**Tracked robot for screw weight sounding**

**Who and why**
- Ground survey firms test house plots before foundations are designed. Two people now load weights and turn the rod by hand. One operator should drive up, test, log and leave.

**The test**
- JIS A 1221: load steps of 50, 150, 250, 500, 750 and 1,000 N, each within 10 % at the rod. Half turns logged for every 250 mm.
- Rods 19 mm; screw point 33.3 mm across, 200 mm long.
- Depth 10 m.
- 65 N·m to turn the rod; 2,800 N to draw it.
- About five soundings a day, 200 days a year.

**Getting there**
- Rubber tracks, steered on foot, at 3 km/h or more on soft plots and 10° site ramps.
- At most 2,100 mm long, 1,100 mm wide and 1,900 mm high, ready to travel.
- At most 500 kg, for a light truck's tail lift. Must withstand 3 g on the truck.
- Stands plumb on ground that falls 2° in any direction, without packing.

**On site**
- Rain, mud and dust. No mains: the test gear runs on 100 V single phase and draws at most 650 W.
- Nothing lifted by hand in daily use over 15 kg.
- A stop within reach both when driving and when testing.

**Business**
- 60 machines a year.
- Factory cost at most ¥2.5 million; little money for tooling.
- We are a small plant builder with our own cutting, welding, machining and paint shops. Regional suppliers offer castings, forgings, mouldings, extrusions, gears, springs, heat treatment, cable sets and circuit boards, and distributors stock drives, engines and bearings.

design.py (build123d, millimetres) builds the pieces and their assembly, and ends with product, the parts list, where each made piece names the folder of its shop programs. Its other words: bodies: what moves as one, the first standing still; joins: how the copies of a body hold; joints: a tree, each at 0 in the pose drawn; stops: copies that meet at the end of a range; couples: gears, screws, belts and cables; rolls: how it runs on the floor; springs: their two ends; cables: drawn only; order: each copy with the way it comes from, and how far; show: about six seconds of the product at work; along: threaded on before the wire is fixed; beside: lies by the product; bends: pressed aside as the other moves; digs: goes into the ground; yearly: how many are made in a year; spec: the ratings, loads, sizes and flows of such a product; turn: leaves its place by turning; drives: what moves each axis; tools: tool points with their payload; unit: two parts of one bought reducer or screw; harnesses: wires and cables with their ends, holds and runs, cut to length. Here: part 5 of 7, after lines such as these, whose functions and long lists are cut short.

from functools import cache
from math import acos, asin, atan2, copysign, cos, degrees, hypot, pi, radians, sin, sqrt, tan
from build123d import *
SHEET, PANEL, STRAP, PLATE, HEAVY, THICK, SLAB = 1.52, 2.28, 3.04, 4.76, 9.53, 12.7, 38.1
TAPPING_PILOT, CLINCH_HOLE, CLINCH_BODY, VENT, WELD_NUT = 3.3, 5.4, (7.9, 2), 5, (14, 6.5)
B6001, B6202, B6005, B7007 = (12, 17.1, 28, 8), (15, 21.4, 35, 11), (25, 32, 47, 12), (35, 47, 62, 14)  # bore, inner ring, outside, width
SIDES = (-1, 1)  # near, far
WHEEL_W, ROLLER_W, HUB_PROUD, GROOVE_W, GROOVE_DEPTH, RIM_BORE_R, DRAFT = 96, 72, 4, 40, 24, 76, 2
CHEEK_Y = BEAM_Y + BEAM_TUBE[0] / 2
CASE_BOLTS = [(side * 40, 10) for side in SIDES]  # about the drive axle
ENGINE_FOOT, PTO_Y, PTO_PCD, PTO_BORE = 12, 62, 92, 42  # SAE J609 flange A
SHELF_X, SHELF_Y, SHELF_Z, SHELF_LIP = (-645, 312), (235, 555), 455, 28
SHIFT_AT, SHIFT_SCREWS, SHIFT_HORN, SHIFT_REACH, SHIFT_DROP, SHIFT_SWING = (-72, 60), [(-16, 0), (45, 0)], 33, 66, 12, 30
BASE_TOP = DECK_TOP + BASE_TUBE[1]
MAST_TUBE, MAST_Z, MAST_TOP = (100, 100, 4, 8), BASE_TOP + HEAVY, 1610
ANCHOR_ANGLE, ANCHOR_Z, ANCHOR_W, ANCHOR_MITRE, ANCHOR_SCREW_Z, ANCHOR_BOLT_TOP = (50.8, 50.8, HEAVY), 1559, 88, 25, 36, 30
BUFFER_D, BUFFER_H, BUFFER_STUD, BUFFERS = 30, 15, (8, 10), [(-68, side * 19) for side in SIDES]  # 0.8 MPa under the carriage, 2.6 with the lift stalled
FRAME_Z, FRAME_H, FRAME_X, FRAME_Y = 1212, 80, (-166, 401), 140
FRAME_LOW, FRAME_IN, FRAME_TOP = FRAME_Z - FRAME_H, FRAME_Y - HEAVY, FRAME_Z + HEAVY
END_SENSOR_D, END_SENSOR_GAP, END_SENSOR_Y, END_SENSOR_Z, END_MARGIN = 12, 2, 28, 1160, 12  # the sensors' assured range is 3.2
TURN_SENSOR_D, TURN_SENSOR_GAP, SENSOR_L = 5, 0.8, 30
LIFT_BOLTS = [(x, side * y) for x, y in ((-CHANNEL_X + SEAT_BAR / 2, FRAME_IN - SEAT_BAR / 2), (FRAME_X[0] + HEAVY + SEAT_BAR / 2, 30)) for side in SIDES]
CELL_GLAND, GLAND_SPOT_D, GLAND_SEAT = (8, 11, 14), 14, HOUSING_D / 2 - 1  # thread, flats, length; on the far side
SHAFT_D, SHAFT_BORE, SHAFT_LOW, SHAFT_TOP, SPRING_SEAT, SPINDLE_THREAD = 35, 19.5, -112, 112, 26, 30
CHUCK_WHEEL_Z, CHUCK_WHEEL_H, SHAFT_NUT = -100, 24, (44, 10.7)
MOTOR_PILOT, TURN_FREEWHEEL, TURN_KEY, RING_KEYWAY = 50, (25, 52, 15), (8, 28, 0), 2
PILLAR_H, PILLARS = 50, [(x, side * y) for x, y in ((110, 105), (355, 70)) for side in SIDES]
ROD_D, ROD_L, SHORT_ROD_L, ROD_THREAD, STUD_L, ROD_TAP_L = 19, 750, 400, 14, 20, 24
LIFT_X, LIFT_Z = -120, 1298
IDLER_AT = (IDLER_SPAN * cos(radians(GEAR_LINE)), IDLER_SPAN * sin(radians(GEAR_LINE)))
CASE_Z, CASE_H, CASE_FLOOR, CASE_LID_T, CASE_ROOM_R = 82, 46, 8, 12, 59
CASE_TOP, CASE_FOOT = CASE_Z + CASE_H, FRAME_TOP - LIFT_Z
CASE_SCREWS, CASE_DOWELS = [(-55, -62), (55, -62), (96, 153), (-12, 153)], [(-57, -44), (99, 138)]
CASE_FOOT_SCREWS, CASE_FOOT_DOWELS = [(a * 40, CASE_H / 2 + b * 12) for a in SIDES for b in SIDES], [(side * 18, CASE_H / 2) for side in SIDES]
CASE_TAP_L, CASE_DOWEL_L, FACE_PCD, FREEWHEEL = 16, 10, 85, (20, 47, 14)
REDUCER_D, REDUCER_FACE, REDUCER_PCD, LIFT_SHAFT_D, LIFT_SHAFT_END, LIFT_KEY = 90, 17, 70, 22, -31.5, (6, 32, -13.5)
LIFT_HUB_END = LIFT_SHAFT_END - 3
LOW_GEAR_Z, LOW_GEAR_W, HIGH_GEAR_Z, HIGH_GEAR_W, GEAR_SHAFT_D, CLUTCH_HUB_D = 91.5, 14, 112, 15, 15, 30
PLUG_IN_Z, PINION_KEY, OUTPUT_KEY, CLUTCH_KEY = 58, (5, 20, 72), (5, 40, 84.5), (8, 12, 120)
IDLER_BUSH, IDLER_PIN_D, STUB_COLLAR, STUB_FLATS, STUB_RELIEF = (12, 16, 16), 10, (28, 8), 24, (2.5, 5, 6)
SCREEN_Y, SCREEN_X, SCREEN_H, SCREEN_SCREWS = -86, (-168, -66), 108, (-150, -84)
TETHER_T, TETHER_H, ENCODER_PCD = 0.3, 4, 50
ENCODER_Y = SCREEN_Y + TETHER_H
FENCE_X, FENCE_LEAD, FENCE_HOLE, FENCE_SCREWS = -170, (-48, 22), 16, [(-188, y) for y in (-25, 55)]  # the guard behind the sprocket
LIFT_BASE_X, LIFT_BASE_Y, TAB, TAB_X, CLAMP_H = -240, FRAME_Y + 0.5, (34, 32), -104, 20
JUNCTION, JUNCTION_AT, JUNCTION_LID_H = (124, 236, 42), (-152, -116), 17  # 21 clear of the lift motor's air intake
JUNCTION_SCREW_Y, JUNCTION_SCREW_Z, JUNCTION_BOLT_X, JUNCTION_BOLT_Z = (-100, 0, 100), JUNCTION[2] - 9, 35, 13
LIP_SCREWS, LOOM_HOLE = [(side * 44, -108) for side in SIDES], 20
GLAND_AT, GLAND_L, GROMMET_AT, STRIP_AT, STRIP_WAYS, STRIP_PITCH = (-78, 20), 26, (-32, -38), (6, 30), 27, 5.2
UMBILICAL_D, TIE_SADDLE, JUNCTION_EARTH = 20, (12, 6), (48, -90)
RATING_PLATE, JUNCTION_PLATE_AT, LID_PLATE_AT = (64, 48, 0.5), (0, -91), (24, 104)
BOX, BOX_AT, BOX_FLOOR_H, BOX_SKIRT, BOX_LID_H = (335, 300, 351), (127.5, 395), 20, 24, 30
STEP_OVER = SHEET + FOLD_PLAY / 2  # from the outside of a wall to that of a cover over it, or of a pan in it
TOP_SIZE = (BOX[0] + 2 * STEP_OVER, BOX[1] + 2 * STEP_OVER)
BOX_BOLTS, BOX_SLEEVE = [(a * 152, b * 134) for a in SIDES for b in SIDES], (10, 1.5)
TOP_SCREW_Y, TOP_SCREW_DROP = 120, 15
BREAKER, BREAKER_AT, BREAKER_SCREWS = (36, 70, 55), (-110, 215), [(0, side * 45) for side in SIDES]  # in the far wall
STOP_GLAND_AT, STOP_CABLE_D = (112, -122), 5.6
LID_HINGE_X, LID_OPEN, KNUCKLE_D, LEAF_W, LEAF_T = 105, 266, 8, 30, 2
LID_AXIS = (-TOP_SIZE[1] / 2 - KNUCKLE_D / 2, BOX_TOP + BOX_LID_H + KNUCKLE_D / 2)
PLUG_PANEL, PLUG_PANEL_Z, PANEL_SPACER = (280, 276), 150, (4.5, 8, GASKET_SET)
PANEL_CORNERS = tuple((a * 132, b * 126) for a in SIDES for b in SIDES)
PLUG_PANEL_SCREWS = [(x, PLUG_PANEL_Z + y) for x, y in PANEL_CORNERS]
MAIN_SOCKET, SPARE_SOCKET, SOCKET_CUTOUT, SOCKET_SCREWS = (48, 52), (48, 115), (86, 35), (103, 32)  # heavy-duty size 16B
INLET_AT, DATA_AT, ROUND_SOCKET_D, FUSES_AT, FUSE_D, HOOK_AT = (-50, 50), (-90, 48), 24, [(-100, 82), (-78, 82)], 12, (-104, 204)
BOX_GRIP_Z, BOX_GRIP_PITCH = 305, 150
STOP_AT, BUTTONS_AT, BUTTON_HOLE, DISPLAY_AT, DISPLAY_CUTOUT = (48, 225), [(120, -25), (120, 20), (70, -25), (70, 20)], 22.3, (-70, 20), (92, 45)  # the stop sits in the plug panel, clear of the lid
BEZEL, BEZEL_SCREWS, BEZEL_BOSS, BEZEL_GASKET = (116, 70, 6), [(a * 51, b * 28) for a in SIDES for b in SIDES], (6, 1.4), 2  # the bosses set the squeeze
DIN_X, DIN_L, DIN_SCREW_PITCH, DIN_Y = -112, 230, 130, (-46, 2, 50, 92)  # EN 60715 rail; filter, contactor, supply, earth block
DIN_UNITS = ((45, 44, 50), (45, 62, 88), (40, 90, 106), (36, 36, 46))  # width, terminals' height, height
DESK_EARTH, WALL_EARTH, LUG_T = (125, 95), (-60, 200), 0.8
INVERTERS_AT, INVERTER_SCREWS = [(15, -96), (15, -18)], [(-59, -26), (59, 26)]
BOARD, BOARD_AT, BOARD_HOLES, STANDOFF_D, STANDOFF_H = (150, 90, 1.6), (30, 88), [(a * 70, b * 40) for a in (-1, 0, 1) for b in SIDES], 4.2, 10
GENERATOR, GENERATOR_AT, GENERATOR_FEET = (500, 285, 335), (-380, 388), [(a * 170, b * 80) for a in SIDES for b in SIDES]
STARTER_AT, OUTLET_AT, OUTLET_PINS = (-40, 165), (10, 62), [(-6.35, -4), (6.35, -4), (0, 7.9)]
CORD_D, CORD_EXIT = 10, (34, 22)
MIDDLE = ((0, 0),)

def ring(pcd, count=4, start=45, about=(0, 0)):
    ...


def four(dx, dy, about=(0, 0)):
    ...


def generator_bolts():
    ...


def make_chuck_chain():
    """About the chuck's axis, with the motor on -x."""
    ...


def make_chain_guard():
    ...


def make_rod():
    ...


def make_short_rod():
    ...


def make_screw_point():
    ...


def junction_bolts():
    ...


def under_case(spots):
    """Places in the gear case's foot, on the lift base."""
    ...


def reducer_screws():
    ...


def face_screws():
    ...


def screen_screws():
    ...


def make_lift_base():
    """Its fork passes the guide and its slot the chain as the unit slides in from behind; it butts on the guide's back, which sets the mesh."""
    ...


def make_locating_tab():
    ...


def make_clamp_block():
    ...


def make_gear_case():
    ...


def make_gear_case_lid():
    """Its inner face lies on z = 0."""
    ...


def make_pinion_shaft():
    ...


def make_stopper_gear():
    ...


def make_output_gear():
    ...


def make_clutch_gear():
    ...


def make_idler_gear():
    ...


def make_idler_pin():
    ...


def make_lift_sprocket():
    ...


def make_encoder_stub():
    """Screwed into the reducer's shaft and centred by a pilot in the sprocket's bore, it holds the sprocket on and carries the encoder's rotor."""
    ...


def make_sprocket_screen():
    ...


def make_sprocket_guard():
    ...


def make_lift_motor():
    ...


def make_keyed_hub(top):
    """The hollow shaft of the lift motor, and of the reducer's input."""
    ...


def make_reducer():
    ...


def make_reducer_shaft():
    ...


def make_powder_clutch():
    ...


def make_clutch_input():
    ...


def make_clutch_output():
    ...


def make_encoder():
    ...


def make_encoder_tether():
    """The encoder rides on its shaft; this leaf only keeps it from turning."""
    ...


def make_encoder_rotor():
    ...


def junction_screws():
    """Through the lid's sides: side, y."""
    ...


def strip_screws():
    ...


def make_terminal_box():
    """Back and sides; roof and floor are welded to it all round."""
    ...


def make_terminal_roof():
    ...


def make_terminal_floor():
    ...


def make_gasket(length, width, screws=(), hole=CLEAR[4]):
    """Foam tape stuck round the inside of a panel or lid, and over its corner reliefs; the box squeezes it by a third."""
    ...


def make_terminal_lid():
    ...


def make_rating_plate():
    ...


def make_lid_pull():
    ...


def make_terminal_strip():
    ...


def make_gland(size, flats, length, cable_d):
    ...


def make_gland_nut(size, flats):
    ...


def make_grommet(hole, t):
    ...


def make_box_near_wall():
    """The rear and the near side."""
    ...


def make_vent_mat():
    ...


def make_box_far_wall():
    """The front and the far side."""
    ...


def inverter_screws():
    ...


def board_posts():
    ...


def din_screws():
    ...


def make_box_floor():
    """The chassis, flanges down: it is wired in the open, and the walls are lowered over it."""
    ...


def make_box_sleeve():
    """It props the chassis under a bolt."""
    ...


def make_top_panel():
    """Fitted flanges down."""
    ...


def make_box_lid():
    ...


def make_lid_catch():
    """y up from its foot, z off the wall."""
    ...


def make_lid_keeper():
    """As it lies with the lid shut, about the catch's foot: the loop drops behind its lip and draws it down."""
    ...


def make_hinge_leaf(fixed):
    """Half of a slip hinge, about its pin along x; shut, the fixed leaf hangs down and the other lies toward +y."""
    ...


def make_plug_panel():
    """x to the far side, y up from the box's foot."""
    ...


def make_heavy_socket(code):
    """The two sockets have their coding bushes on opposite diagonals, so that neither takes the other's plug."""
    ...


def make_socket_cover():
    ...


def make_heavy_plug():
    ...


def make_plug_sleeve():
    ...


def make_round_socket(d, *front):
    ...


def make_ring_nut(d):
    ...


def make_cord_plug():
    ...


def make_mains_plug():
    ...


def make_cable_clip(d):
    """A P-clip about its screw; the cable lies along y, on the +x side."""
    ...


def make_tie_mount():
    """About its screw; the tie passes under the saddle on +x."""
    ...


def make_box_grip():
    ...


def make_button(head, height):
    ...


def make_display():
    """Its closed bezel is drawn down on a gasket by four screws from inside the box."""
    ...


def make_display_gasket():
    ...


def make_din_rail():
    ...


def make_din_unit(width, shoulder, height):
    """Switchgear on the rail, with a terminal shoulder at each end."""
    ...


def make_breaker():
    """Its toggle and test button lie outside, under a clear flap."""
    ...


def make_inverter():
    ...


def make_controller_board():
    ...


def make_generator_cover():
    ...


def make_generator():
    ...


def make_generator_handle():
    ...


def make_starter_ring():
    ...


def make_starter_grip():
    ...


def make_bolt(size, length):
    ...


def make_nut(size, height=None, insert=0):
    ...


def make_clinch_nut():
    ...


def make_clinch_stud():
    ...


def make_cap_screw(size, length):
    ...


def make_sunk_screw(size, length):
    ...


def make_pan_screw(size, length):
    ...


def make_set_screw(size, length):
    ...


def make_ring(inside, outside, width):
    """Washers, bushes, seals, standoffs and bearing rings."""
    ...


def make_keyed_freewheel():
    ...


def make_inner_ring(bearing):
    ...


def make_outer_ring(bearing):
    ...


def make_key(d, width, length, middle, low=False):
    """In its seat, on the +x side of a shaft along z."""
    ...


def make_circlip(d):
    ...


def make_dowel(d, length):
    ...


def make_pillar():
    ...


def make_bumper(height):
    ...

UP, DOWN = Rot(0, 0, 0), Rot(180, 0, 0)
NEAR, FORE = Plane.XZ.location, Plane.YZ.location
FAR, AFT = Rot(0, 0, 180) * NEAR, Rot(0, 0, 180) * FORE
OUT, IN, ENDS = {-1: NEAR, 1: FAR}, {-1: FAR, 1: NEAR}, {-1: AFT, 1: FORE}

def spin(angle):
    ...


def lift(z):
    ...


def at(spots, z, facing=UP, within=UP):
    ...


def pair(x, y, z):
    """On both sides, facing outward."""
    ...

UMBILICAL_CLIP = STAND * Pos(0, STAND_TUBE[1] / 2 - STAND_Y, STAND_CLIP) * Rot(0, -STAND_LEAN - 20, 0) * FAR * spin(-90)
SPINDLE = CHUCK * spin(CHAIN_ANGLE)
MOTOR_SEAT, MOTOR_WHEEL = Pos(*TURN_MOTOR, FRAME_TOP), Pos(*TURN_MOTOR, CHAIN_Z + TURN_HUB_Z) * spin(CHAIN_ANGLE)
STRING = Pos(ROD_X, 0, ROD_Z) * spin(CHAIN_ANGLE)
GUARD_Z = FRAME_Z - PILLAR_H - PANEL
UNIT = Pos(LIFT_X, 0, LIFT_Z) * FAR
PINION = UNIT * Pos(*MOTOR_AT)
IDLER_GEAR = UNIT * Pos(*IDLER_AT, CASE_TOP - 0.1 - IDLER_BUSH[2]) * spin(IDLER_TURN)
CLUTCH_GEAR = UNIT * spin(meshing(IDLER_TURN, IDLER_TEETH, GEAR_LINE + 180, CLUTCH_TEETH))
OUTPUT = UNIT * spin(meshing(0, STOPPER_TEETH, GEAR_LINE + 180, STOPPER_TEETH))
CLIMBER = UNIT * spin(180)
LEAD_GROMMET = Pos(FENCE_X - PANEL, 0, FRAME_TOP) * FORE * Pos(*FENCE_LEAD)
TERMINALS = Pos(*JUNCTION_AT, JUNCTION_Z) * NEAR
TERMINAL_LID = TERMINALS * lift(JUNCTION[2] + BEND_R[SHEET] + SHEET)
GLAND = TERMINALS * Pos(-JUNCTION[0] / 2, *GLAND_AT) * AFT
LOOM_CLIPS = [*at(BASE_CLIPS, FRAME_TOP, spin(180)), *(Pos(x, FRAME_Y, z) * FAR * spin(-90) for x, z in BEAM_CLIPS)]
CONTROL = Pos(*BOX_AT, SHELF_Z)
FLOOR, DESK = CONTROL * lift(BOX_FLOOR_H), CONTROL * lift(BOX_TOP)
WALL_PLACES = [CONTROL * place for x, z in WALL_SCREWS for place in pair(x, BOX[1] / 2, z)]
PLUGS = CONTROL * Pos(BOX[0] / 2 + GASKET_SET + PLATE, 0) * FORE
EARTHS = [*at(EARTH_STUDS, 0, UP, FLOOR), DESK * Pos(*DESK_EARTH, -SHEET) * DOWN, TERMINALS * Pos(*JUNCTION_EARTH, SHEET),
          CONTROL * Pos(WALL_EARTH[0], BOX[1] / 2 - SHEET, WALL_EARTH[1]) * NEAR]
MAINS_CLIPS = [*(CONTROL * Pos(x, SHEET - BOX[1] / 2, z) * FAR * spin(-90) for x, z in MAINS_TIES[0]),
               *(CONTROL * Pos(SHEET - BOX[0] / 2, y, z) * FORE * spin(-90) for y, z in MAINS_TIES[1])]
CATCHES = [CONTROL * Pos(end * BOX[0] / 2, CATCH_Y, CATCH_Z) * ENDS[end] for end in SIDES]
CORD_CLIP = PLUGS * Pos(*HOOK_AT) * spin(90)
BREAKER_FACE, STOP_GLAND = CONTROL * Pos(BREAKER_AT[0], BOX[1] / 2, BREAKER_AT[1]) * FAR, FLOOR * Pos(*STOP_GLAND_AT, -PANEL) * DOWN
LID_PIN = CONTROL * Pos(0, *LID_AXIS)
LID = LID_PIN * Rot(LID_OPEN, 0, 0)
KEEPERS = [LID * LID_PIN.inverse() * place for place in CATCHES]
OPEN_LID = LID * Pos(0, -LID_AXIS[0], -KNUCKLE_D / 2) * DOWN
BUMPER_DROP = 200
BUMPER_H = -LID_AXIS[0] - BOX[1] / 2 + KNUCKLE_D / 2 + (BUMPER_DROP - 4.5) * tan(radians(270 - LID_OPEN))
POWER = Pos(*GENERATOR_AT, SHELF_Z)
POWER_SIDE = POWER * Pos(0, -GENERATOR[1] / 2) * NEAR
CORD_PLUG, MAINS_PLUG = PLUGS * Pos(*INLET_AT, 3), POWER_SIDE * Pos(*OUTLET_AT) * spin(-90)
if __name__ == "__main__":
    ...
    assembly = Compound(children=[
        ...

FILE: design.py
        *[MOTOR_WHEEL * lift(z) * make_keyed_freewheel() for z in (-TURN_FREEWHEEL[2], 0)],  # Turn freewheel
        *[MOTOR_WHEEL * way * lift(TURN_FREEWHEEL[2]) * make_circlip(TURN_FREEWHEEL[1]) for way in (DOWN, UP)],  # Hub circlip
        MOTOR_WHEEL * DOWN * lift(TURN_FREEWHEEL[2]) * make_ring(9, 34, 3),  # End washer-1
        MOTOR_WHEEL * DOWN * lift(TURN_FREEWHEEL[2] + 3) * make_bolt(8, 16),  # End bolt-1
        SPINDLE * lift(CHUCK_WHEEL_Z) * make_chuck_chain(),  # Chuck chain-1
        *[place * make_pillar() for place in at(PILLARS, FRAME_Z, DOWN)],  # Pillar
        lift(GUARD_Z) * make_chain_guard(),  # Chain guard-1
        *[place * make_cap_screw(6, 12) for place in at(PILLARS, GUARD_Z, DOWN)],  # Guard screw
        STRING * make_rod(),  # Rod-1
        STRING * lift(-ROD_L) * make_short_rod(),  # Short rod-1
        STRING * lift(-ROD_L - SHORT_ROD_L) * make_screw_point(),  # Screw point-1

        lift(FRAME_Z) * make_lift_base(),  # Lift base-1
        *[place * make_locating_tab() for place in pair(TAB_X, LIFT_BASE_Y, FRAME_TOP - 3)],  # Locating tab
        *[place * make_clamp_block() for place in at(LIFT_BOLTS[:2], FRAME_TOP)],  # Clamp block
        *[place * make_bolt(12, 50) for place in at(LIFT_BOLTS[:2], FRAME_TOP + CLAMP_H)],  # Clamp bolt
        *[place * make_cap_screw(12, 30) for place in at(LIFT_BOLTS[2:], FRAME_Z - CLAMP_H, DOWN)],  # Lift bolt
        UNIT * lift(CASE_Z) * make_gear_case(),  # Gear case-1
        *[place * make_sunk_screw(10, 25) for place in at(under_case(CASE_FOOT_SCREWS), FRAME_Z, DOWN)],  # Case foot screw
        *[place * make_dowel(8, 18) for place in at(under_case(CASE_FOOT_DOWELS), FRAME_Z)],  # Foot dowel
        UNIT * lift(CASE_TOP) * make_gear_case_lid(),  # Gear case lid-1
        *[place * make_cap_screw(5, 25) for place in at(CASE_SCREWS, CASE_TOP + CASE_LID_T, UP, UNIT)],  # Case screw
        *[place * make_dowel(5, 16) for place in at(CASE_DOWELS, CASE_TOP - 8, UP, UNIT)],  # Case dowel
        PINION * make_lift_motor(),  # Lift motor-1
        PINION * make_keyed_hub(LOW_GEAR_Z - 0.2),  # Lift motor hub-1
        UNIT * make_reducer(),  # Reducer-1
        OUTPUT * make_keyed_hub(LOW_GEAR_Z),  # Reducer hub-1
        CLIMBER * make_reducer_shaft(),  # Reducer shaft-1
        *[place * make_sunk_screw(5, 16) for place in at(face_screws(), CASE_Z + CASE_FLOOR, UP, UNIT)],  # Face screw
        PINION * make_pinion_shaft(),  # Pinion shaft-1
        PINION * make_key(GEAR_SHAFT_D, *PINION_KEY),  # Pinion key-1
        PINION * lift(LOW_GEAR_Z) * make_ring(*FREEWHEEL),  # Lift freewheel-1
        PINION * lift(LOW_GEAR_Z) * make_stopper_gear(),  # Stopper gear-1
        PINION * lift(CASE_TOP) * make_inner_ring(B6001),  # Pinion bearing inner-1
        PINION * lift(CASE_TOP) * make_outer_ring(B6001),  # Pinion bearing outer-1
        IDLER_GEAR * make_idler_gear(),  # Idler gear-1
        IDLER_GEAR * make_ring(*IDLER_BUSH),  # Idler bush-1
        UNIT * Pos(*IDLER_AT, CASE_TOP) * make_idler_pin(),  # Idler pin-1
        UNIT * make_powder_clutch(),  # Powder clutch-1
        CLUTCH_GEAR * make_clutch_input(),  # Clutch input-1
        OUTPUT * make_clutch_output(),  # Clutch output-1
        *[place * make_sunk_screw(5, 20) for place in at(ring(FACE_PCD), CASE_TOP, DOWN, UNIT)],  # Clutch screw
        CLUTCH_GEAR * make_key(CLUTCH_HUB_D, *CLUTCH_KEY),  # Clutch key-1
        CLUTCH_GEAR * lift(HIGH_GEAR_Z) * make_clutch_gear(),  # Clutch gear-1
        CLUTCH_GEAR * lift(HIGH_GEAR_Z) * DOWN * make_circlip(CLUTCH_HUB_D),  # Clutch circlip-1
        OUTPUT * make_key(GEAR_SHAFT_D, *OUTPUT_KEY),  # Output key-1
        OUTPUT * lift(LOW_GEAR_Z) * make_output_gear(),  # Output gear-1
        OUTPUT * lift(LOW_GEAR_Z + LOW_GEAR_W) * make_circlip(GEAR_SHAFT_D),  # Output circlip-1
        CLIMBER * make_key(LIFT_SHAFT_D, *LIFT_KEY),  # Lift key-1
        CLIMBER * make_lift_sprocket(),  # Lift sprocket-1
        CLIMBER * lift(LIFT_HUB_END) * make_encoder_stub(),  # Encoder stub-1
        UNIT * lift(ENCODER_Y) * make_encoder(),  # Encoder-1
        CLIMBER * lift(ENCODER_Y) * make_encoder_rotor(),  # Encoder rotor-1
        UNIT * lift(SCREEN_Y) * make_encoder_tether(),  # Encoder tether-1
        CLIMBER * Pos(9, 0, ENCODER_Y + 34) * FORE * make_set_screw(3, 5),  # Rotor screw-1
        lift(FRAME_TOP) * make_sprocket_screen(),  # Sprocket screen-1
        *[place * make_pan_screw(3, 4) for place in at(ring(ENCODER_PCD, 2, 0), SCREEN_Y + TETHER_T, UP, UNIT)],  # Encoder screw
        lift(FRAME_TOP) * make_sprocket_guard(),  # Sprocket guard-1
        LEAD_GROMMET * make_grommet(FENCE_HOLE, PANEL),  # Lead grommet-1
        *[place * make_cap_screw(6, 10) for place in at(screen_screws() + FENCE_SCREWS, FRAME_TOP + PANEL)],  # Base screw
        *[place * make_cap_screw(6, 10) for place in at(junction_bolts(), FRAME_TOP + SHEET)],  # Terminal box screw
        *[place * make_tie_mount() for place in LOOM_CLIPS],  # Tie mount
        *[place * lift(2) * make_pan_screw(4, 8) for place in LOOM_CLIPS],  # Clip screw
        TERMINALS * make_terminal_box(),  # Terminal box-1
        TERMINALS * Pos(0, JUNCTION[1] / 2) * NEAR * make_terminal_roof(),  # Terminal roof-1
        TERMINALS * make_terminal_floor(),  # Terminal floor-1
        TERMINAL_LID * DOWN * lift(SHEET) * make_gasket(*JUNCTION[:2], tuple(LIP_SCREWS)),  # Terminal gasket-1
        TERMINAL_LID * DOWN * make_terminal_lid(),  # Terminal lid-1
        TERMINAL_LID * Pos(0, -14) * NEAR * make_lid_pull(),  # Lid pull-1
        *[TERMINALS * Pos(side * (JUNCTION[0] / 2 + STEP_OVER), y, JUNCTION_SCREW_Z) * ENDS[side] * make_pan_screw(4.2, 9.5) for side, y in junction_screws()],  # Terminal lid screw
        *[place * make_pan_screw(4.2, 9.5) for place in at(LIP_SCREWS, 0, UP, TERMINAL_LID)],  # Terminal lid screw
        TERMINALS * Pos(*STRIP_AT, SHEET) * make_terminal_strip(),  # Terminal strip-1
        *[place * make_pan_screw(4.2, 9.5) for place in at(strip_screws(), SHEET + 3, UP, TERMINALS)],  # Strip screw
        GLAND * make_gland(25, 30, GLAND_L, UMBILICAL_D),  # Gland-1
        GLAND * lift(-SHEET) * DOWN * make_gland_nut(25, 30),  # Gland nut-1
        TERMINALS * Pos(*GROMMET_AT) * make_grommet(LOOM_HOLE, SHEET),  # Grommet-1

        CONTROL * make_box_near_wall(),  # Box near wall-1
        CONTROL * make_box_far_wall(),  # Box far wall-1
        CONTROL * Pos(0, SHEET - BOX[1] / 2) * NEAR * make_vent_mat(),  # Vent mat-1
        *[place * make_lid_catch() for place in CATCHES],  # Lid catch
        *[place * lift(-SHEET) * make_clinch_stud() for place in MAINS_CLIPS],  # Tie stud
        *[place * make_tie_mount() for place in MAINS_CLIPS],  # Wall tie mount
        *[place * lift(2) * make_nut(4) for place in MAINS_CLIPS],  # Tie nut
        FLOOR * DOWN * make_box_floor(),  # Box floor-1
        *[place * make_box_sleeve() for place in at(BOX_BOLTS, 0, UP, CONTROL)],  # Box sleeve
        *[place * make_cap_screw(6, 35) for place in at(BOX_BOLTS, 0, UP, FLOOR)],  # Box screw
        *[place * make_nut(6, insert=1.8) for place in at(BOX_BOLTS, -STRAP, DOWN, CONTROL)],  # Box nut
        *[place * make_pan_screw(4, 8) for place in WALL_PLACES],  # Wall screw
        *[place * lift(-STEP_OVER - PANEL) * DOWN * make_clinch_nut() for place in WALL_PLACES],  # Wall nut
        STOP_GLAND * make_gland(12, 15, 22, STOP_CABLE_D),  # Stop gland-1
        STOP_GLAND * lift(-PANEL) * DOWN * make_gland_nut(12, 17),  # Stop gland nut-1
        *[place * make_clinch_nut() for place in at(din_screws() + inverter_screws(), -PANEL, DOWN, FLOOR)],  # Clinch nut
        FLOOR * Pos(DIN_X, 0) * make_din_rail(),  # DIN rail-1
        *[place * make_pan_screw(4, 10) for place in at(din_screws(), 1, UP, FLOOR) + at(inverter_screws(), 4, UP, FLOOR)],  # Chassis screw
        *[place * lift(LUG_T) * make_ring(4.3, 8, 0.5) for place in EARTHS],  # Earth washer
        *[place * lift(-t) * make_clinch_stud() for places, t in ((EARTHS[:-3], PANEL), (EARTHS[-3:], SHEET)) for place in places],  # Earth stud
        *[place * lift(LUG_T + 0.5) * make_nut(4) for place in EARTHS],  # Earth nut
        BREAKER_FACE * make_breaker(),  # Breaker-1
        *[place * make_pan_screw(4.2, 13) for place in at(BREAKER_SCREWS, 4, UP, BREAKER_FACE)],  # Breaker screw
        FLOOR * Pos(DIN_X, DIN_Y[0]) * make_din_unit(*DIN_UNITS[0]),  # Mains filter-1
        FLOOR * Pos(DIN_X, DIN_Y[1]) * make_din_unit(*DIN_UNITS[1]),  # Contactor-1
        FLOOR * Pos(DIN_X, DIN_Y[2]) * make_din_unit(*DIN_UNITS[2]),  # Power supply-1
        FLOOR * Pos(DIN_X, DIN_Y[3]) * make_din_unit(*DIN_UNITS[3]),  # Distribution block-1
        *[place * make_inverter() for place in at(INVERTERS_AT, 0, UP, FLOOR)],  # Inverter
        *[place * make_ring(3, STANDOFF_D, STANDOFF_H) for place in at(board_posts(), -PANEL, UP, FLOOR)],  # Standoff
        FLOOR * Pos(*BOARD_AT, STANDOFF_H - PANEL) * make_controller_board(),  # Controller board-1
        *[place * make_pan_screw(3, 6) for place in at(board_posts(), STANDOFF_H - PANEL + BOARD[2], UP, FLOOR)],  # Board screw
        PLUGS * lift(-PLATE) * make_plug_panel(),  # Plug panel-1
        PLUGS * Pos(0, PLUG_PANEL_Z, -PLATE) * DOWN * make_gasket(*PLUG_PANEL, PANEL_CORNERS, PANEL_SPACER[1]),  # Panel gasket-1
        *[place * make_ring(*PANEL_SPACER) for place in at(PLUG_PANEL_SCREWS, -PLATE, DOWN, PLUGS)],  # Panel spacer
        *[place * make_pan_screw(4.2, 13) for place in at(PLUG_PANEL_SCREWS, 0, UP, PLUGS)],  # Panel screw
        PLUGS * Pos(*MAIN_SOCKET) * make_heavy_socket(1),  # Heavy socket-1
        PLUGS * Pos(*SPARE_SOCKET) * make_heavy_socket(-1),  # Remote socket-1
        *[place * make_pan_screw(4, 8) for place in at(four(*SOCKET_SCREWS, MAIN_SOCKET) + four(*SOCKET_SCREWS, SPARE_SOCKET), 4, UP, PLUGS)],  # Socket screw
        PLUGS * Pos(*SPARE_SOCKET, 26) * make_socket_cover(),  # Socket cover-1
        PLUGS * Pos(*MAIN_SOCKET, 26) * make_heavy_plug(),  # Heavy plug-1
        PLUGS * Pos(*MAIN_SOCKET, 151) * make_plug_sleeve(),  # Plug sleeve-1
        PLUGS * Pos(*INLET_AT) * make_round_socket(ROUND_SOCKET_D, (30, 3), (ROUND_SOCKET_D, 12)),  # Power inlet-1
        PLUGS * Pos(*DATA_AT) * make_round_socket(ROUND_SOCKET_D, (30, 18)),  # Data socket-1
        *[place * make_ring_nut(ROUND_SOCKET_D) for place in at((INLET_AT, DATA_AT), -PLATE, DOWN, PLUGS)],  # Socket nut
        *[place * make_round_socket(FUSE_D, (18, 10)) for place in at(FUSES_AT, 0, UP, PLUGS)],  # Fuse holder
        *[place * make_ring_nut(FUSE_D) for place in at(FUSES_AT, -PLATE, DOWN, PLUGS)],  # Fuse nut
        CORD_PLUG * make_cord_plug(),  # Cord plug-1
        MAINS_PLUG * make_mains_plug(),  # Mains plug-1
        CORD_CLIP * make_cable_clip(CORD_D),  # Cord clip-1
        UMBILICAL_CLIP * make_cable_clip(UMBILICAL_D),  # Umbilical clip-1
        UMBILICAL_CLIP * lift(2) * make_pan_screw(4.2, 9.5),  # Stand screw-1
        PLUGS * Pos(*HOOK_AT, 2) * make_pan_screw(4, 6),  # Cord clip screw-1
        CONTROL * Pos(BOX[0] / 2, 0, BOX_GRIP_Z) * FORE * make_box_grip(),  # Box grip-1
        *[CONTROL * Pos(BOX[0] / 2 - SHEET, side * BOX_GRIP_PITCH / 2, BOX_GRIP_Z) * AFT * make_cap_screw(5, 12) for side in SIDES],  # Grip screw
        DESK * DOWN * make_top_panel(),  # Top panel-1
        DESK * DOWN * lift(SHEET) * make_gasket(*BOX[:2]),  # Top gasket-1
        *[DESK * Pos(end * TOP_SIZE[0] / 2, side * TOP_SCREW_Y, -TOP_SCREW_DROP) * ENDS[end] * make_pan_screw(4.2, 9.5) for end in SIDES for side in SIDES],  # Top screw
        PLUGS * Pos(*STOP_AT) * make_button(40, 27),  # Stop button-1
        *[place * make_button(27, 20) for place in at(BUTTONS_AT, 0, UP, DESK)],  # Push button
        *[place * make_ring_nut(22) for place in at([STOP_AT], -PLATE, DOWN, PLUGS) + at(BUTTONS_AT, -SHEET, DOWN, DESK)],  # Button nut
        DESK * Pos(*DISPLAY_AT) * make_display(),  # Display-1
        DESK * Pos(*DISPLAY_AT) * make_display_gasket(),  # Display gasket-1
        *[place * make_pan_screw(3, 6) for place in at(BEZEL_SCREWS, -SHEET, DOWN, DESK * Pos(*DISPLAY_AT))],  # Display screw
        *[LID_PIN * Pos(side * LID_HINGE_X, 0) * make_hinge_leaf(True) for side in SIDES],  # Fixed leaf
        *[LID * Pos(side * LID_HINGE_X, 0) * make_hinge_leaf(False) for side in SIDES],  # Lid leaf
        OPEN_LID * make_box_lid(),  # Box lid-1
        *[place * make_lid_keeper() for place in KEEPERS],  # Lid keeper
        *[place * make_rating_plate() for place in (TERMINAL_LID * Pos(*JUNCTION_PLATE_AT), OPEN_LID * Pos(*LID_PLATE_AT, SHEET))],  # Rating plate
        CONTROL * Pos(0, -BOX[1] / 2, LID_AXIS[1] - BUMPER_DROP) * NEAR * make_bumper(BUMPER_H),  # Lid bumper-1
        POWER * make_generator(),  # Generator-1
        POWER * make_generator_cover(),  # Generator cover-1
        POWER * lift(GENERATOR[2]) * make_generator_handle(),  # Generator handle-1
        POWER_SIDE * Pos(*STARTER_AT) * make_starter_ring(),  # Starter ring-1
        POWER_SIDE * Pos(*STARTER_AT) * spin(-30) * make_starter_grip(),  # Starter grip-1
        *[place * make_bolt(6, 16) for place in at(generator_bolts(), SHELF_Z - STRAP, DOWN)],  # Generator bolt
    ])


# ======== Pieces, joins and order
def every(name, *numbers):
    """Copies of a piece: the first so many, or those with these numbers."""
    return [f"{name}-{k}" for k in (range(1, numbers[0] + 1) if len(numbers) == 1 else numbers)]


def copies(k, *names):
    return [f"{name}-{k}" for name in names]


def made(material, finish, *names, **words):
    return {name: {"folder": name.lower().replace(" ", "_"), "material": material, "finish": finish, **words} for name in names}


def bought(what, finish, grams, material="steel", **words):
    return {"bought": what, "finish": finish, "material": material, "grams": grams, **words}


def standard(what, *names):
    return {name: {"bought": what} for name in names}


def thread(d, start, end, male=False, pitch=None):
    return {"male": male, "d": d, "pitch": pitch or COARSE[d], "from": list(start), "to": list(end)}


def tapped(d, spots, z0, z1, male=False, pitch=None):
    return [thread(d, (*spot, z0), (*spot, z1), male, pitch) for spot in spots]


def panel_thread(d, end):
    return tapped(d, MIDDLE, 0, end, male=True, pitch=1)


def listed(names):
    return [names] if isinstance(names, str) else list(names)


def joined(how, ones, others):
    """Each of ones with its partner in others, which are gone through again and again."""
    return [[one, listed(others)[k % len(listed(others))], how] for k, one in enumerate(listed(ones))]


def put(names, way=None, travel=60, **words):
    return {"put": listed(names), **({"from": list(way), "travel": travel} if way else {}), **words}


def group(name, *steps):
    return {"group": name, "steps": list(steps)}


def point(place, x=0, y=0, z=0):
    return [round(v, 3) for v in (place * Pos(x, y, z)).position]


def toward(place, x=0, y=0, z=1):
    return [round(v, 5) + 0.0 for v in (place * Pos(x, y, z)).position - place.position]


def back(way):
    return [-v for v in way]


def joint(name, on, place, kind="hinge", **words):
    return {"name": name, "type": kind, "on": on, "moves": name, "at": point(place), "axis": toward(place), **words}


COARSE = {3: 0.5, 4: 0.7, 5: 0.8, 6: 1, 8: 1.25, 10: 1.5, 12: 1.75, 14: 2, 16: 2}
ABOVE, BELOW, FRONT, REAR, NEAR_SIDE, FAR_SIDE = [0, 0, 1], [0, 0, -1], [1, 0, 0], [-1, 0, 0], [0, -1, 0], [0, 1, 0]
FLANKS = ((1, "near", NEAR_SIDE), (2, "far", FAR_SIDE))
BEAMS, WEIGHTS = ("Near beam-1", "Far beam-1"), ("Trim weight-1", "Weight-1", "Weight-2")
CORNER_NAMES = ("near front", "far front", "near rear", "far rear")
S235, S355, C45, CRMO, CASE_STEEL, DC01 = "mild steel S235", "structural steel S355", "steel C45", "alloy steel 42CrMo4", "case-hardening steel 16MnCr5", "steel DC01"
ALUMINIUM = "aluminium 6061-T6"
YELLOW, CREAM, GREEN, BLACK, IRON, BROWN, ZINC = "#c9c22a paint", "#dcd9c6 paint", "#13703f paint", "#1e1f22 paint", "#33323a paint", "#5a3a28 paint", "zinc steel"
STUD_THREAD = tapped(ROD_THREAD, MIDDLE, STUD_L, 4, male=True)
ROD_THREADS, SHORT_ROD_THREADS = (STUD_THREAD + tapped(ROD_THREAD, MIDDLE, -length, ROD_TAP_L - length) for length in (ROD_L, SHORT_ROD_L))
ENGINE_UNIT = "petrol engine 118 cm3, 2.6 kW at 3600 rpm, with tank, air cleaner, remote throttle and ignition stop terminals"
TRANSAXLE_UNIT = "carrier gearbox 28:1 with reverse, spring-applied brake, and steering dog clutches that lock the track they free"
JOCKEY_UNIT = "flat belt idler 80 x 22 on M10 stud, sealed bearing"
STEERING_UNIT, CLUTCH_UNIT, THROTTLE_UNIT = (f"{lever} with cable adjuster and clamp for 25.4 bar"
                                             for lever in ("sprung clutch lever", "sprung hold-to-run twin-cable lever", "friction throttle lever"))
SHIFT_UNIT = "push-pull cable shift control with detents for forward, neutral and reverse"
FOLLOWER_UNIT = "sealed cam follower with eccentric collar KRE32-PP"
TURN_UNIT = "gear motor 200 V three-phase 200 W, 40:1, face-mounted"
LIFT_UNIT = "hollow-shaft gear motor 200 V three-phase 200 W, 30:1, for inverters to 120 Hz, with spring-applied brake 24 V 10 W"
REDUCER_UNIT = "planetary reducer 5:1, size 90, 160 N m, taper roller output bearings for 5500 N radial"

POWDER_UNIT = "magnetic powder clutch 12 N m, 24 V 20 W, through shaft with circlip grooves"
ENCODER_UNIT, HINGE_UNIT = "hollow-shaft encoder 38 x 8 with spring tether, 24 V, 500 pulses", "weld-on slip hinge 60"
ROLLER_RACE, ANGULAR = "cylindrical roller bearing NU1007", "angular contact ball bearing 7007"
GENERATOR_UNIT, CATCH_UNIT = "inverter generator 100 V 1600 W", "weld-on toggle latch 75 with keeper"

PIECES = {
    **made(S235, GREEN, "Track beam", "Frame post", "Frame cheek", "Tail doubler", "Stop pad", "Engine bed", "Bolster", "Tension slide", "Handle foot"),
    **made(S355, GREEN, "Pivot shaft", "Front axle", "Tension lug", "Handle tube", "Rocker stop"),
    **made("cast iron", IRON, "Drive sprocket", "Idler wheel", "Track roller"),
    **made(S235, "#8f9bb0 paint", "Rocker plate", "Rocker hub"),
    **made(C45, ZINC, "Roller axle", "Idler spacer", "Roller sleeve", "Roller spacer", "Hinge pin", "Encoder stub", "Clutch plunger", "Brake plunger"),
    **made(S235, ZINC, "Clutch arm", "Clutch bracket", "Clutch lug", "Chuck plate", "Motor plate", "Chain guard", "Locating tab", "Clamp block"),
          **made(S355, ZINC, "Lift base"), **made(S235, "#8d8f8a paint", "Carriage handle"),
    **made(ALUMINIUM, "aluminium", "Engine pulley", "Input pulley"),
    **made(S235, CREAM, "Outer rail", "Inner rail", "Outer rail cap", "Inner rail cap", "Near tie", "Far tie",
           "Middle tie", "Deck sleeve", "Wrench hook", "Deck plate", "Lifting eye", "Deck hoop", "Lashing loop",
           "Shelf bracket", "Shelf", "Console", "Console plate", "Control panel", "Stand post", "Stand rung", "Hinge lug", "Socket post", "Stow socket", "Leg plate", "Leg tube"),
    **made(S355, CREAM, "Guard hoop", "Guard bar", "Holder peg", "Stand rest"),
    **made(DC01, CREAM, "Engine hood", "Belt cover", "Holder side", "Holder wrap", "Quiver bed", "Quiver roof", "Bin wall"),
    **made(S355, BLACK, "Jack screw"), **made(S355, "#6c6f70 paint", "Jack foot"), **made("ductile iron", IRON, "Jack nut"),
    **made("rubber NR", "black rubber", "Ground pad"),
    **made(S235, YELLOW, "Base leg", "Base tie", "Base sleeve", "Level gauge", "Mast", "Backing plate",
           "Mast cap", "Top bar", "Top bar cap", "Top pad", "Near beam", "Far beam", "Cross wall", "Guide back", "Striker", "Box sleeve",
           "Guide channel", "Guide cap", "Follower block", "Front deck", "Seat block", "Bolt block", "Sprocket screen", "Sprocket guard", "Lid pull", "Plug panel"),
    **made(S235, YELLOW, "Base loop", folder="lashing_loop"),
    **made(S355, "blackened steel", "Guide rail"), **made(S355, YELLOW, "Mast foot", "Chain bracket"), **made(S355, IRON, "Weight hanger"),
    **made(S235, IRON, "Weight handle"), **made(S235, BROWN, "Weight"), **made(S235, "#a8862a paint", "Trim weight"),
    **made("acetal (POM)", "white plastic", "Thrust button", "Chain shoe"),
    **made(C45, BROWN, "Chuck housing"), **made(C45, ZINC, "Chuck cap"),
    **made(C45, "blackened steel", "Chuck collar", "Seal spacer", "Cell spacer", "Chuck sprocket", "Motor sprocket", "Lift sprocket", "Idler pin"),
    **made(CRMO, "blackened steel", "Chuck shaft"),
    **made(CASE_STEEL, "blackened steel", "Chuck sleeve", "Pinion shaft", "Stopper gear", "Output gear", "Clutch gear", "Idler gear"),
    **made("spring steel", "blackened steel", "Sleeve spring", "Return spring", "Clutch spring", "Brake spring"),
    **made(CRMO, "steel", "Rod", "Spare rod", folder="rod", threads=ROD_THREADS),  # all rods are of bar in state +QT, yield 750 MPa
    **made(CRMO, "steel", "Short rod", "Spare short rod", folder="short_rod", threads=SHORT_ROD_THREADS),
    **made(CRMO, "steel", "Screw point", threads=STUD_THREAD),
    **made(ALUMINIUM, YELLOW, "Gear case", "Gear case lid"),
    **made(DC01, YELLOW, "Terminal box", "Terminal roof", "Terminal floor", "Terminal lid", "Box near wall", "Box far wall", "Box floor", "Top panel", "Box lid"),
    **made("FR4", "green", "Controller board"),
    **made(C45, ZINC, "Belt keeper"),

    "Track": bought("rubber track 180x60x33, steel cords", "#2a2a2c rubber", 12500, "rubber"),
    "Transaxle": bought(TRANSAXLE_UNIT, "aluminium", 8500, "aluminium",
                        threads=[t for side in SIDES for t in tapped(10, CASE_BOLTS, side * CHEEK_Y, side * (CHEEK_Y - 16))]),
    "Drive axle": bought(TRANSAXLE_UNIT, "steel", 2700, threads=tapped(12, MIDDLE, WHEEL_W / 2 - 1, 17)),
    "Input shaft": bought(TRANSAXLE_UNIT, "steel", 330), "Lay gear": bought(TRANSAXLE_UNIT, "steel", 1600),
    "Steering arm": bought(TRANSAXLE_UNIT, ZINC, 55), "Brake arm": bought(TRANSAXLE_UNIT, ZINC, 80), "Selector arm": bought(TRANSAXLE_UNIT, ZINC, 85),
    "Engine": bought(ENGINE_UNIT, "#55544f paint", 9500, "aluminium", threads=tapped(8, ring(PTO_PCD), -PTO_Y, 18 - PTO_Y)),
    "Throttle arm": bought(ENGINE_UNIT, ZINC, 40),
    "Fuel tank": bought(ENGINE_UNIT, "#b9bab4 paint", 1200),
          "Air cleaner": bought(ENGINE_UNIT, "black plastic", 800, "PP"), "Crankshaft": bought(ENGINE_UNIT, "steel", 940),
    "Vee belt": bought("cogged clutching V-belt ISO 4184 section AX, datum length 843", "black rubber", 90, "rubber"),
    "Jockey stud": bought(JOCKEY_UNIT, ZINC, 60, threads=tapped(10, MIDDLE, 0, -HEAVY, male=True)), "Jockey roller": bought(JOCKEY_UNIT, ZINC, 260),
    "Arm screw": bought("shoulder screw 10x10, M8x9", "blackened steel", 20, threads=tapped(8, MIDDLE, 0, -9, male=True)),
    "Steering perch": bought(STEERING_UNIT, BLACK, 90, "aluminium"), "Steering lever": bought(STEERING_UNIT, BLACK, 70, "aluminium"),
    "Clutch perch": bought(CLUTCH_UNIT, BLACK, 95, "aluminium"), "Clutch lever": bought(CLUTCH_UNIT, BLACK, 60, "aluminium"),
    "Throttle perch": bought(THROTTLE_UNIT, BLACK, 90, "aluminium"), "Throttle lever": bought(THROTTLE_UNIT, BLACK, 40, "aluminium"),
    "Shift base": bought(SHIFT_UNIT, "aluminium", 130, "aluminium", threads=tapped(5, SHIFT_SCREWS, 0, -8)), "Shift lever": bought(SHIFT_UNIT, BLACK, 110),
    "Grip": bought("handle grip 25.4 x 115", "black rubber", 50, "rubber"),
    "Quiver trim": bought("self-adhesive rubber edge trim 15 x 7.5, 640 long", "black rubber", 65, "rubber"),
          "Pocket trim": bought("self-adhesive rubber edge trim 15 x 7.5, 430 long", "black rubber", 45, "rubber"),
    "Pipe wrench": bought("pipe wrench 450", "#a8402c paint", 2200, prop=True),
    "Lock pin": bought("ball lock pin 12 x 30 with ring", ZINC, 55),
    "Wing screw": bought("wing screw DIN 316 M8x16", ZINC, 25, threads=tapped(8, MIDDLE, 16, 0, male=True)),
    **dict.fromkeys(("Weld nut", "Console nut"), bought("weld nut DIN 929 M8", CREAM, 6, threads=tapped(8, MIDDLE, 0, WELD_NUT[1]))),
    "Keeper nut": bought("weld nut DIN 929 M8", GREEN, 6, threads=tapped(8, MIDDLE, 0, WELD_NUT[1])),
    "Shoe sleeve": bought("steel spacer sleeve 6.3x8x8", ZINC, 1.2),
    "Eye bolt": bought("eye bolt M10x110", ZINC, 145, threads=tapped(10, MIDDLE, -60, -110, male=True)),
    "Rack chain": bought("roller chain ISO 606 10B-1, straight plates, 65 links, with M10 anchor bolts", "blackened steel", 1100,
                         threads=[thread(10, (0, z0 - LIFT_Z, 0), (0, z1 - LIFT_Z, 0), male=True)
                                  for z0, z1 in ((MAST_Z + 25, BASE_TOP + 0.5), (ANCHOR_Z - 25, ANCHOR_Z + ANCHOR_BOLT_TOP))]),
    "Chuck chain": bought("roller chain ISO 606 08B-1, 48 links", "blackened steel", 425),
    "Buffer": bought("rubber buffer 30x15 with M8 stud", "black rubber", 25, "rubber", threads=tapped(BUFFER_STUD[0], MIDDLE, 0, -BUFFER_STUD[1], male=True)),
    "Level vial": bought("circular spirit level 30 x 10, 2 mm for 30 minutes", "aluminium", 12, "aluminium"),
    "Rating plate": bought("self-adhesive anodised plate blank 64 x 48 x 0.5", BLACK, 4, "aluminium"),
    "Follower stud": bought(FOLLOWER_UNIT, "steel", 55, threads=tapped(12, MIDDLE, 12, 25, male=True, pitch=1.5)), "Follower roller": bought(FOLLOWER_UNIT, "steel", 50),
    "Sensor": bought("flush inductive sensor M12, range 4 mm, 24 V, NPN, with lead", "nickel", 25, "brass", threads=tapped(END_SENSOR_D, MIDDLE, SENSOR_L, 0, True, 1)),
    "Turn sensor": bought("flush inductive sensor M5, range 1.5 mm, 24 V, NPN, with lead", "steel", 5, threads=tapped(TURN_SENSOR_D, MIDDLE, SENSOR_L, 0, True, 0.5)),
    "Roller race inner": bought(ROLLER_RACE, "steel", 70), "Roller race outer": bought(ROLLER_RACE, "steel", 100),
    "Angular bearing inner": bought(ANGULAR, "steel", 60), "Angular bearing outer": bought(ANGULAR, "steel", 90),
    "Load cell": bought("washer load cell 44x62x10, 2 kN, 0.5 %, strain gauge bridge 2 mV/V, with screened lead", "steel", 85, "stainless steel"),
    "Cell amplifier": bought("two-wire strain gauge amplifier 24 V, 4 to 20 mA, IP67, with M8 socket and lead", "aluminium", 55, "aluminium"),
    "Cell gland": bought("cable gland M8 for 3 mm cable", "nickel", 7, "brass", threads=tapped(CELL_GLAND[0], MIDDLE, 0, -8, male=True)),
    "Stack shim": bought("shim ring DIN 988 50x62x0.5", "steel", 4),
    "Lip seal": bought("shaft seal 42x55x7 NBR", "black rubber", 14, "rubber NBR"),
    "Shaft nut": bought("self-locking slotted nut GUK M30x1.5", ZINC, 55, threads=tapped(SPINDLE_THREAD, MIDDLE, 0, SHAFT_NUT[1], pitch=1.5)),
    "Lift freewheel": bought("one-way sprag clutch with ball bearing CSK20", "steel", 110),
    "Turn freewheel": bought("one-way sprag clutch with ball bearing CSK25PP, both rings keyed, 85 N m", "steel", 140),
    **{name: bought(f"circlip DIN {size}", "blackened steel", grams, "spring steel")
       for name, size, grams in (("Hub circlip", "472 52x2", 8), ("Clutch circlip", "471 30x1.5", 3.3), ("Output circlip", "471 15x1", 0.8))},
    "Button shim": bought("shim ring DIN 988 10x16x0.5", "steel", 0.5), "Follower washer": bought("washer ISO 7092 M12", ZINC, 3),
    "Pillar": bought("hexagon spacer M6x50, male and female", ZINC, 31, threads=tapped(6, MIDDLE, 0, -8, male=True) + tapped(6, MIDDLE, PILLAR_H, PILLAR_H - 14)),
    "Turn motor": bought(TURN_UNIT, "#9a9c9e paint", 6500, "aluminium", threads=tapped(8, ring(FACE_PCD), HEAVY, HEAVY + 14)),
    "Turn motor shaft": bought(TURN_UNIT, "steel", 320, threads=tapped(8, MIDDLE, -TURN_FREEWHEEL[2], 5)),
    "Lift motor": bought(LIFT_UNIT, "#9a9c9e paint", 6800, "aluminium", threads=tapped(5, ring(FACE_PCD), CASE_Z, CASE_Z - 12)),
          "Lift motor hub": bought(LIFT_UNIT, "steel", 200),
    "Reducer": bought(REDUCER_UNIT, "blackened steel", 2700, threads=tapped(5, reducer_screws(), CASE_Z, CASE_Z - 12)),
    "Reducer hub": bought(REDUCER_UNIT, "steel", 150), "Reducer shaft": bought(REDUCER_UNIT, "steel", 320, threads=tapped(8, MIDDLE, LIFT_SHAFT_END, LIFT_SHAFT_END + 19)),
    "Powder clutch": bought(POWDER_UNIT, IRON, 3200, threads=tapped(5, ring(FACE_PCD), CASE_TOP + CASE_LID_T, CASE_TOP + CASE_LID_T + 12)),
    "Clutch input": bought(POWDER_UNIT, "steel", 330), "Clutch output": bought(POWDER_UNIT, "steel", 480),
    "Encoder": bought(ENCODER_UNIT, BLACK, 90, "aluminium"), "Encoder tether": bought(ENCODER_UNIT, "steel", 2, "spring steel"),
          "Encoder rotor": bought(ENCODER_UNIT, "steel", 25, threads=[thread(3, (10, 0, 34), (4, 0, 34))]),
    "Pivot bush": bought("wrapped bronze bush ISO 3547 25x28x25", "bronze", 26, "bronze"),
          "Idler bush": bought("sintered bronze bush 12x16x16", "bronze", 10, "sintered bronze"),
    **{name: bought(f"parallel key DIN 6885 {size}", "steel", grams)
       for name, size, grams in (("Axle key", "8x7x50", 21), ("Pulley key", "6x6x25", 7), ("Sleeve key", "5x5x16", 3), ("Chuck key", "8x7x18", 7), ("Pinion key", "5x5x20", 4),
                                 ("Clutch key", "8x7x12", 5), ("Output key", "5x5x40", 8), ("Lift key", "6x6x32", 9), ("Turn key", "8x5x28", 8))},
    "Hub washer": bought("washer DIN 440 M12", ZINC, 43), "Pivot washer": bought("washer DIN 9021 M12", ZINC, 22),
          "End washer": bought("shaft end washer 9x34x3", ZINC, 20), "Idler washer": bought("hardened washer EN 14399-6 M16", ZINC, 15),
    "Earth washer": bought("serrated lock washer DIN 6798 M4", ZINC, 0.2), "Lid catch": bought(CATCH_UNIT, YELLOW, 35), "Lid keeper": bought(CATCH_UNIT, YELLOW, 3),
    "Terminal strip": bought("terminal strip 27-way 400 V 16 A, with bridges", "grey plastic", 76, "PA6"),
    "Gland": bought("EMC cable gland M25 for 20 mm screened cable", "nickel", 60, "brass", threads=tapped(25, MIDDLE, 0, -8, male=True, pitch=1.5)),
    "Gland nut": bought("earthing gland lock nut M25", "nickel", 10, "brass", threads=tapped(25, MIDDLE, 0, 5, pitch=1.5)),
    "Stop gland": bought("cable gland M12", "black plastic", 4, "PA6", threads=tapped(12, MIDDLE, 0, -8, male=True, pitch=1.5)),
    "Stop gland nut": bought("gland lock nut M12", "black plastic", 1, "PA6", threads=tapped(12, MIDDLE, 0, 5, pitch=1.5)),
    "Terminal gasket": bought("self-adhesive EPDM foam tape 15 x 3, 720 long", "black rubber", 5, "EPDM foam"),
    "Top gasket": bought("self-adhesive EPDM foam tape 15 x 3, 1270 long", "black rubber", 9, "EPDM foam"),
    "Panel gasket": bought("self-adhesive EPDM foam tape 15 x 3, 1110 long", "black rubber", 8, "EPDM foam"),
    "Display gasket": bought("EPDM foam gasket 116 x 70 x 2, sold with the display", "black rubber", 1, "EPDM foam"),
    "Panel spacer": bought("steel spacer washer 4.5x8x2", ZINC, 0.5),
    "Vent mat": bought("reticulated filter foam 226 x 44 x 6 with self-adhesive rim", "black rubber", 2, "PU foam"),
    "Grommet": bought("rubber sealing grommet 20 x 1.5, bore 14", "black rubber", 3, "rubber"), "Lead grommet": bought("rubber grommet 16 x 2.3", "black rubber", 2, "rubber"),
          "Shelf grommet": bought("rubber grommet 40 x 5", "black rubber", 7, "rubber"),
    "DIN rail": bought("top-hat rail EN 60715 35x7.5, 230 long", ZINC, 80),
    "Breaker": bought("panel-mount earth leakage breaker two-pole 100 V 10 A 30 mA, with IP65 flap", "white plastic", 260, "PA6"),
    "Mains filter": bought("mains filter 250 V 10 A, rail mount", "aluminium", 250, "aluminium"),
    "Contactor": bought("contactor 9 A, coil 24 V 2.4 W", "grey plastic", 300, "PA6"),
    "Power supply": bought("power supply 100 V to 24 V 60 W, rail mount", "#33507a plastic", 330, "PC"),
    "Distribution block": bought("distribution block 400 V 24 A with earth bar, rail mount", "grey plastic", 110, "PA6"),
    "Inverter": bought("inverter drive 200 W, 100 V in, 200 V three-phase out, with torque limit and brake relay 30 V 1 A", "dark grey plastic", 600, "PC"),
    "Heavy socket": bought("heavy-duty socket 16B, 32 poles and earth, 500 V 16 A, coding A", "#6f7376 paint", 190, "aluminium"),
    "Remote socket": bought("heavy-duty socket 16B, 16 poles and earth, 500 V 16 A, coding B", "#6f7376 paint", 190, "aluminium"),
    "Heavy plug": bought("heavy-duty plug 16B, 32 poles and earth, coding A, with EMC gland", "#6f7376 paint", 380, "aluminium"),
    "Socket cover": bought("cover for heavy-duty socket 16B", "dark grey plastic", 30, "PA6"),
    "Plug sleeve": bought("bend relief sleeve for 20 mm cable", "#c0302e plastic", 30, "rubber"),
    "Power inlet": bought("round panel inlet 3 poles 125 V 15 A, IP65", "#6f7376 paint", 45, "zinc",
                          threads=panel_thread(ROUND_SOCKET_D, -12) + tapped(ROUND_SOCKET_D, MIDDLE, 12, 3, True, 1)),
    "Data socket": bought("round panel socket 3 poles with cap, IP65", "#6f7376 paint", 50, "zinc", threads=panel_thread(ROUND_SOCKET_D, -12)),
    "Fuse holder": bought("panel fuse holder 5x20, IP65, fuse 250 V 10 A", "black plastic", 8, "bakelite", threads=panel_thread(FUSE_D, -12)),
    **{name: bought(f"panel ring nut M{d}x1", "nickel", grams, "brass", threads=tapped(d, MIDDLE, 0, 4, pitch=1))
       for name, d, grams in (("Socket nut", ROUND_SOCKET_D, 9), ("Fuse nut", FUSE_D, 4), ("Button nut", 22, 8), ("Engine stop nut", 22, 8))},
    "Cord plug": bought("angled round plug 3 poles 125 V 15 A", "#4b4f52 plastic", 50, "PA6", threads=tapped(ROUND_SOCKET_D, MIDDLE, 0, 10, pitch=1)),
    "Mains plug": bought("angled mains plug 125 V 15 A with earth", "black plastic", 45, "PA6"),
    "Cord clip": bought("P-clip 10", ZINC, 5), "Umbilical clip": bought("P-clip 20", ZINC, 10),
    **dict.fromkeys(("Tie mount", "Deck tie mount", "Wall tie mount"), bought("screw-on cable tie mount", "black plastic", 0.6, "PA6")),
    "Box grip": bought("bow handle 150, M5", "aluminium", 110, "aluminium", threads=tapped(5, [(side * BOX_GRIP_PITCH / 2, 0) for side in SIDES], 0, 14)),
    "Stop button": bought("latching emergency stop switch 22 mm, one break and one make contact, 250 V 3 A, IP65", "#d0342c plastic", 70, "PA6", threads=panel_thread(22, -42)),
    "Engine stop": bought("latching engine stop switch 22 mm, make contact, 250 V 3 A, IP65", "#d0342c plastic", 60, "PA6", threads=panel_thread(22, -42)),
    "Push button": bought("push button switch 22 mm, 24 V 1 A, IP65", "#d8cfb0 plastic", 35, "PA6", threads=panel_thread(22, -42)),
    "Display": bought("panel display for cut-out 92x45, 5 V, I2C, front IP65, M3 inserts", "black plastic", 80, "ABS", threads=tapped(3, BEZEL_SCREWS, 0, BEZEL[2] - 1)),
    "Fixed leaf": bought(HINGE_UNIT, YELLOW, 38), "Lid leaf": bought(HINGE_UNIT, YELLOW, 22),
    "Lid bumper": bought("self-adhesive rubber bumper 20 x 23", "black rubber", 6, "rubber"),
    "Generator": bought(GENERATOR_UNIT, "#22252c plastic", 19000, "PP", threads=tapped(6, GENERATOR_FEET, 0, 16)),
    "Generator cover": bought(GENERATOR_UNIT, "#b5122e plastic", 1500, "PP"), "Generator handle": bought(GENERATOR_UNIT, "#22252c plastic", 400, "PP"),
    "Starter ring": bought(GENERATOR_UNIT, "chrome", 60, "ABS"), "Starter grip": bought(GENERATOR_UNIT, "#7a1424 plastic", 40, "PP"),
    **standard("BEARING 6005", "Idler bearing inner", "Idler bearing outer"), **standard("BEARING 6202", "Roller bearing inner", "Roller bearing outer"),
    **standard("BEARING 6001", "Pinion bearing inner", "Pinion bearing outer"),
    **standard("ISO4017 M12x120", "Tension bolt", "Mast bolt"), **standard("ISO4017 M12x50", "Clamp bolt"),
          **standard("ISO4762 M12x30", "Lift bolt"), **standard("ISO4017 M12x25", "Hub bolt"),
    **standard("ISO4017 M10x55", "Deck bolt"), **standard("ISO4017 M10x20", "Transaxle bolt"), **standard("ISO4017 M12x55", "Handle bolt"),
    **standard("ISO4017 M8x35", "Engine bolt"), **standard("ISO7040 M8", "Engine nut"), **standard("ISO4762 M5x10", "Shift screw"),
    **standard("ISO4017 M8x20", "Chuck bolt"), **standard("ISO4017 M8x16", "End bolt", "Console bolt"), **standard("ISO4017 M6x16", "Generator bolt"),
    **standard("ISO4032 M12", "Tension nut"), **standard("ISO4032 M10", "Anchor nut"), **standard("ISO7040 M10", "Eye nut"),
    **standard("ISO7040 M16", "Idler nut"), **standard("ISO7040 M12", "Pivot nut", "Roller nut", "Mast nut"),
          **standard("ISO4035 M12x1.5", "Follower nut"), **standard("ISO4035 M12x1", "Sensor nut"), **standard("ISO4035 M5x0.5", "Turn sensor nut"),
    **standard("ISO4762 M8x20", "Turn motor screw"), **standard("ISO4762 M8x30", "Top bar screw"), **standard("ISO4762 M8x25", "Bracket screw"),
    **standard("ISO4762 M6x35", "Box screw"), **standard("ISO4762 M6x16", "Shoe screw"),
          **standard("ISO4762 M6x12", "Guard screw"), **standard("ISO4762 M6x10", "Base screw", "Terminal box screw"),
    **standard("ISO4762 M5x25", "Case screw"), **standard("ISO4762 M5x20", "Cap screw"), **standard("ISO4762 M5x12", "Grip screw"),
    **standard("ISO10642 M10x25", "Case foot screw"), **standard("ISO2338 8x18", "Foot dowel"), **standard("ISO10642 M8x20", "Motor plate screw"),
    **standard("ISO10642 M8x25", "Flange screw"), **standard("ISO10642 M5x20", "Housing screw", "Clutch screw"), **standard("ISO10642 M5x16", "Face screw"),
    **standard("ISO7045 M4x10", "Chassis screw", "Amplifier screw"), **standard("ISO7045 M4x8", "Socket screw", "Clip screw", "Cover screw", "Wall screw", "Deck screw"),
    **standard("ISO7045 M4x6", "Cord clip screw"),
    **standard("CLINCH M4", "Clinch nut", "Cover nut", "Deck nut", "Wall nut"), **standard("STUD M4x10", "Earth stud", "Tie stud"), **standard("ISO4032 M4", "Earth nut", "Tie nut"),
    **standard("ISO7045 M3x4", "Encoder screw"), **standard("ISO7045 M3x6", "Board screw", "Display screw"),
    **standard("DIN6799 6", "Clutch plunger clip"), **standard("DIN6799 5", "Brake plunger clip"), **standard("ISO7089 M8", "Turn motor washer"),
    **standard("TAPPING 4.2x9.5", "Terminal lid screw", "Strip screw", "Top screw", "Stand screw"),
    **standard("TAPPING 4.2x13", "Panel screw", "Breaker screw"),
    **standard("ISO4026 M6x10", "Pulley screw"), **standard("ISO4026 M3x5", "Rotor screw"),
          **standard("ISO2338 4x28", "Cross pin"), **standard("ISO2338 5x16", "Case dowel"), **standard("DIN6799 9", "Hinge clip"),
    **standard("ISO7089 M12", "Roller washer"), **standard("ISO7089 M10", "Eye washer"), **standard("ISO7040 M6", "Box nut"),
          **standard("BALL 14", "Chuck ball"), **standard("ORING 48x4", "Collar ring"), **standard("STANDOFF M3x10", "Standoff"),
}

BODIES = {
    "frame": ["Deck plate-1"],
    **{f"{side} track": copies(k, "Drive axle", "Axle key", "Drive sprocket", "Hub washer", "Hub bolt") for k, side, _ in FLANKS},
    **{f"{side} idler": [f"Idler wheel-{k}", *every("Idler bearing outer", 2 * k - 1, 2 * k)] for k, side, _ in FLANKS},
    **{f"{side} rocker": [f"Rocker hub-{k}", *(c for name in ("Rocker plate", "Roller axle", "Roller sleeve", "Pivot bush") for c in every(name, 2 * k - 1, 2 * k)),
                          *(c for name in ("Roller bearing inner", "Roller spacer", "Roller washer", "Roller nut") for c in every(name, *range(4 * k - 3, 4 * k + 1)))]
       for k, side, _ in FLANKS},
    **{f"roller {k}": [f"Track roller-{k}", *every("Roller bearing outer", 2 * k - 1, 2 * k)] for k in range(1, 5)},
    "crank": copies(1, "Crankshaft", "Engine pulley", "Pulley key", "Pulley screw"),
    "lay gear": ["Lay gear-1"], "gearbox input": ["Input shaft-1", "Input pulley-1", "Pulley key-2", "Pulley screw-2"],
    "clutch arm": ["Clutch arm-1", "Jockey stud-1"], "jockey": ["Jockey roller-1"], "clutch lever": ["Clutch lever-1"],
    **{name.lower(): copies(1, name, f"{name} clip") for name in ("Clutch plunger", "Brake plunger")},
    **{name.lower(): [f"{name}-1"] for name in ("Brake arm", "Selector arm", "Shift lever", "Throttle arm", "Throttle lever")},
    **{f"{side} steering arm": [f"Steering arm-{k}"] for k, side, _ in FLANKS},
    **{f"{side} steering": [f"Steering lever-{k}"] for k, side, _ in FLANKS},
    **{f"{corner} {body}": copies(k, *names) for k, corner in enumerate(CORNER_NAMES, 1)
       for body, names in (("leg", ("Leg plate", "Leg tube")), ("jack", ("Jack screw", "Jack foot")),
                           ("nut", ("Jack nut",)), ("pin", ("Lock pin",)), ("clamp", ("Wing screw",)))},
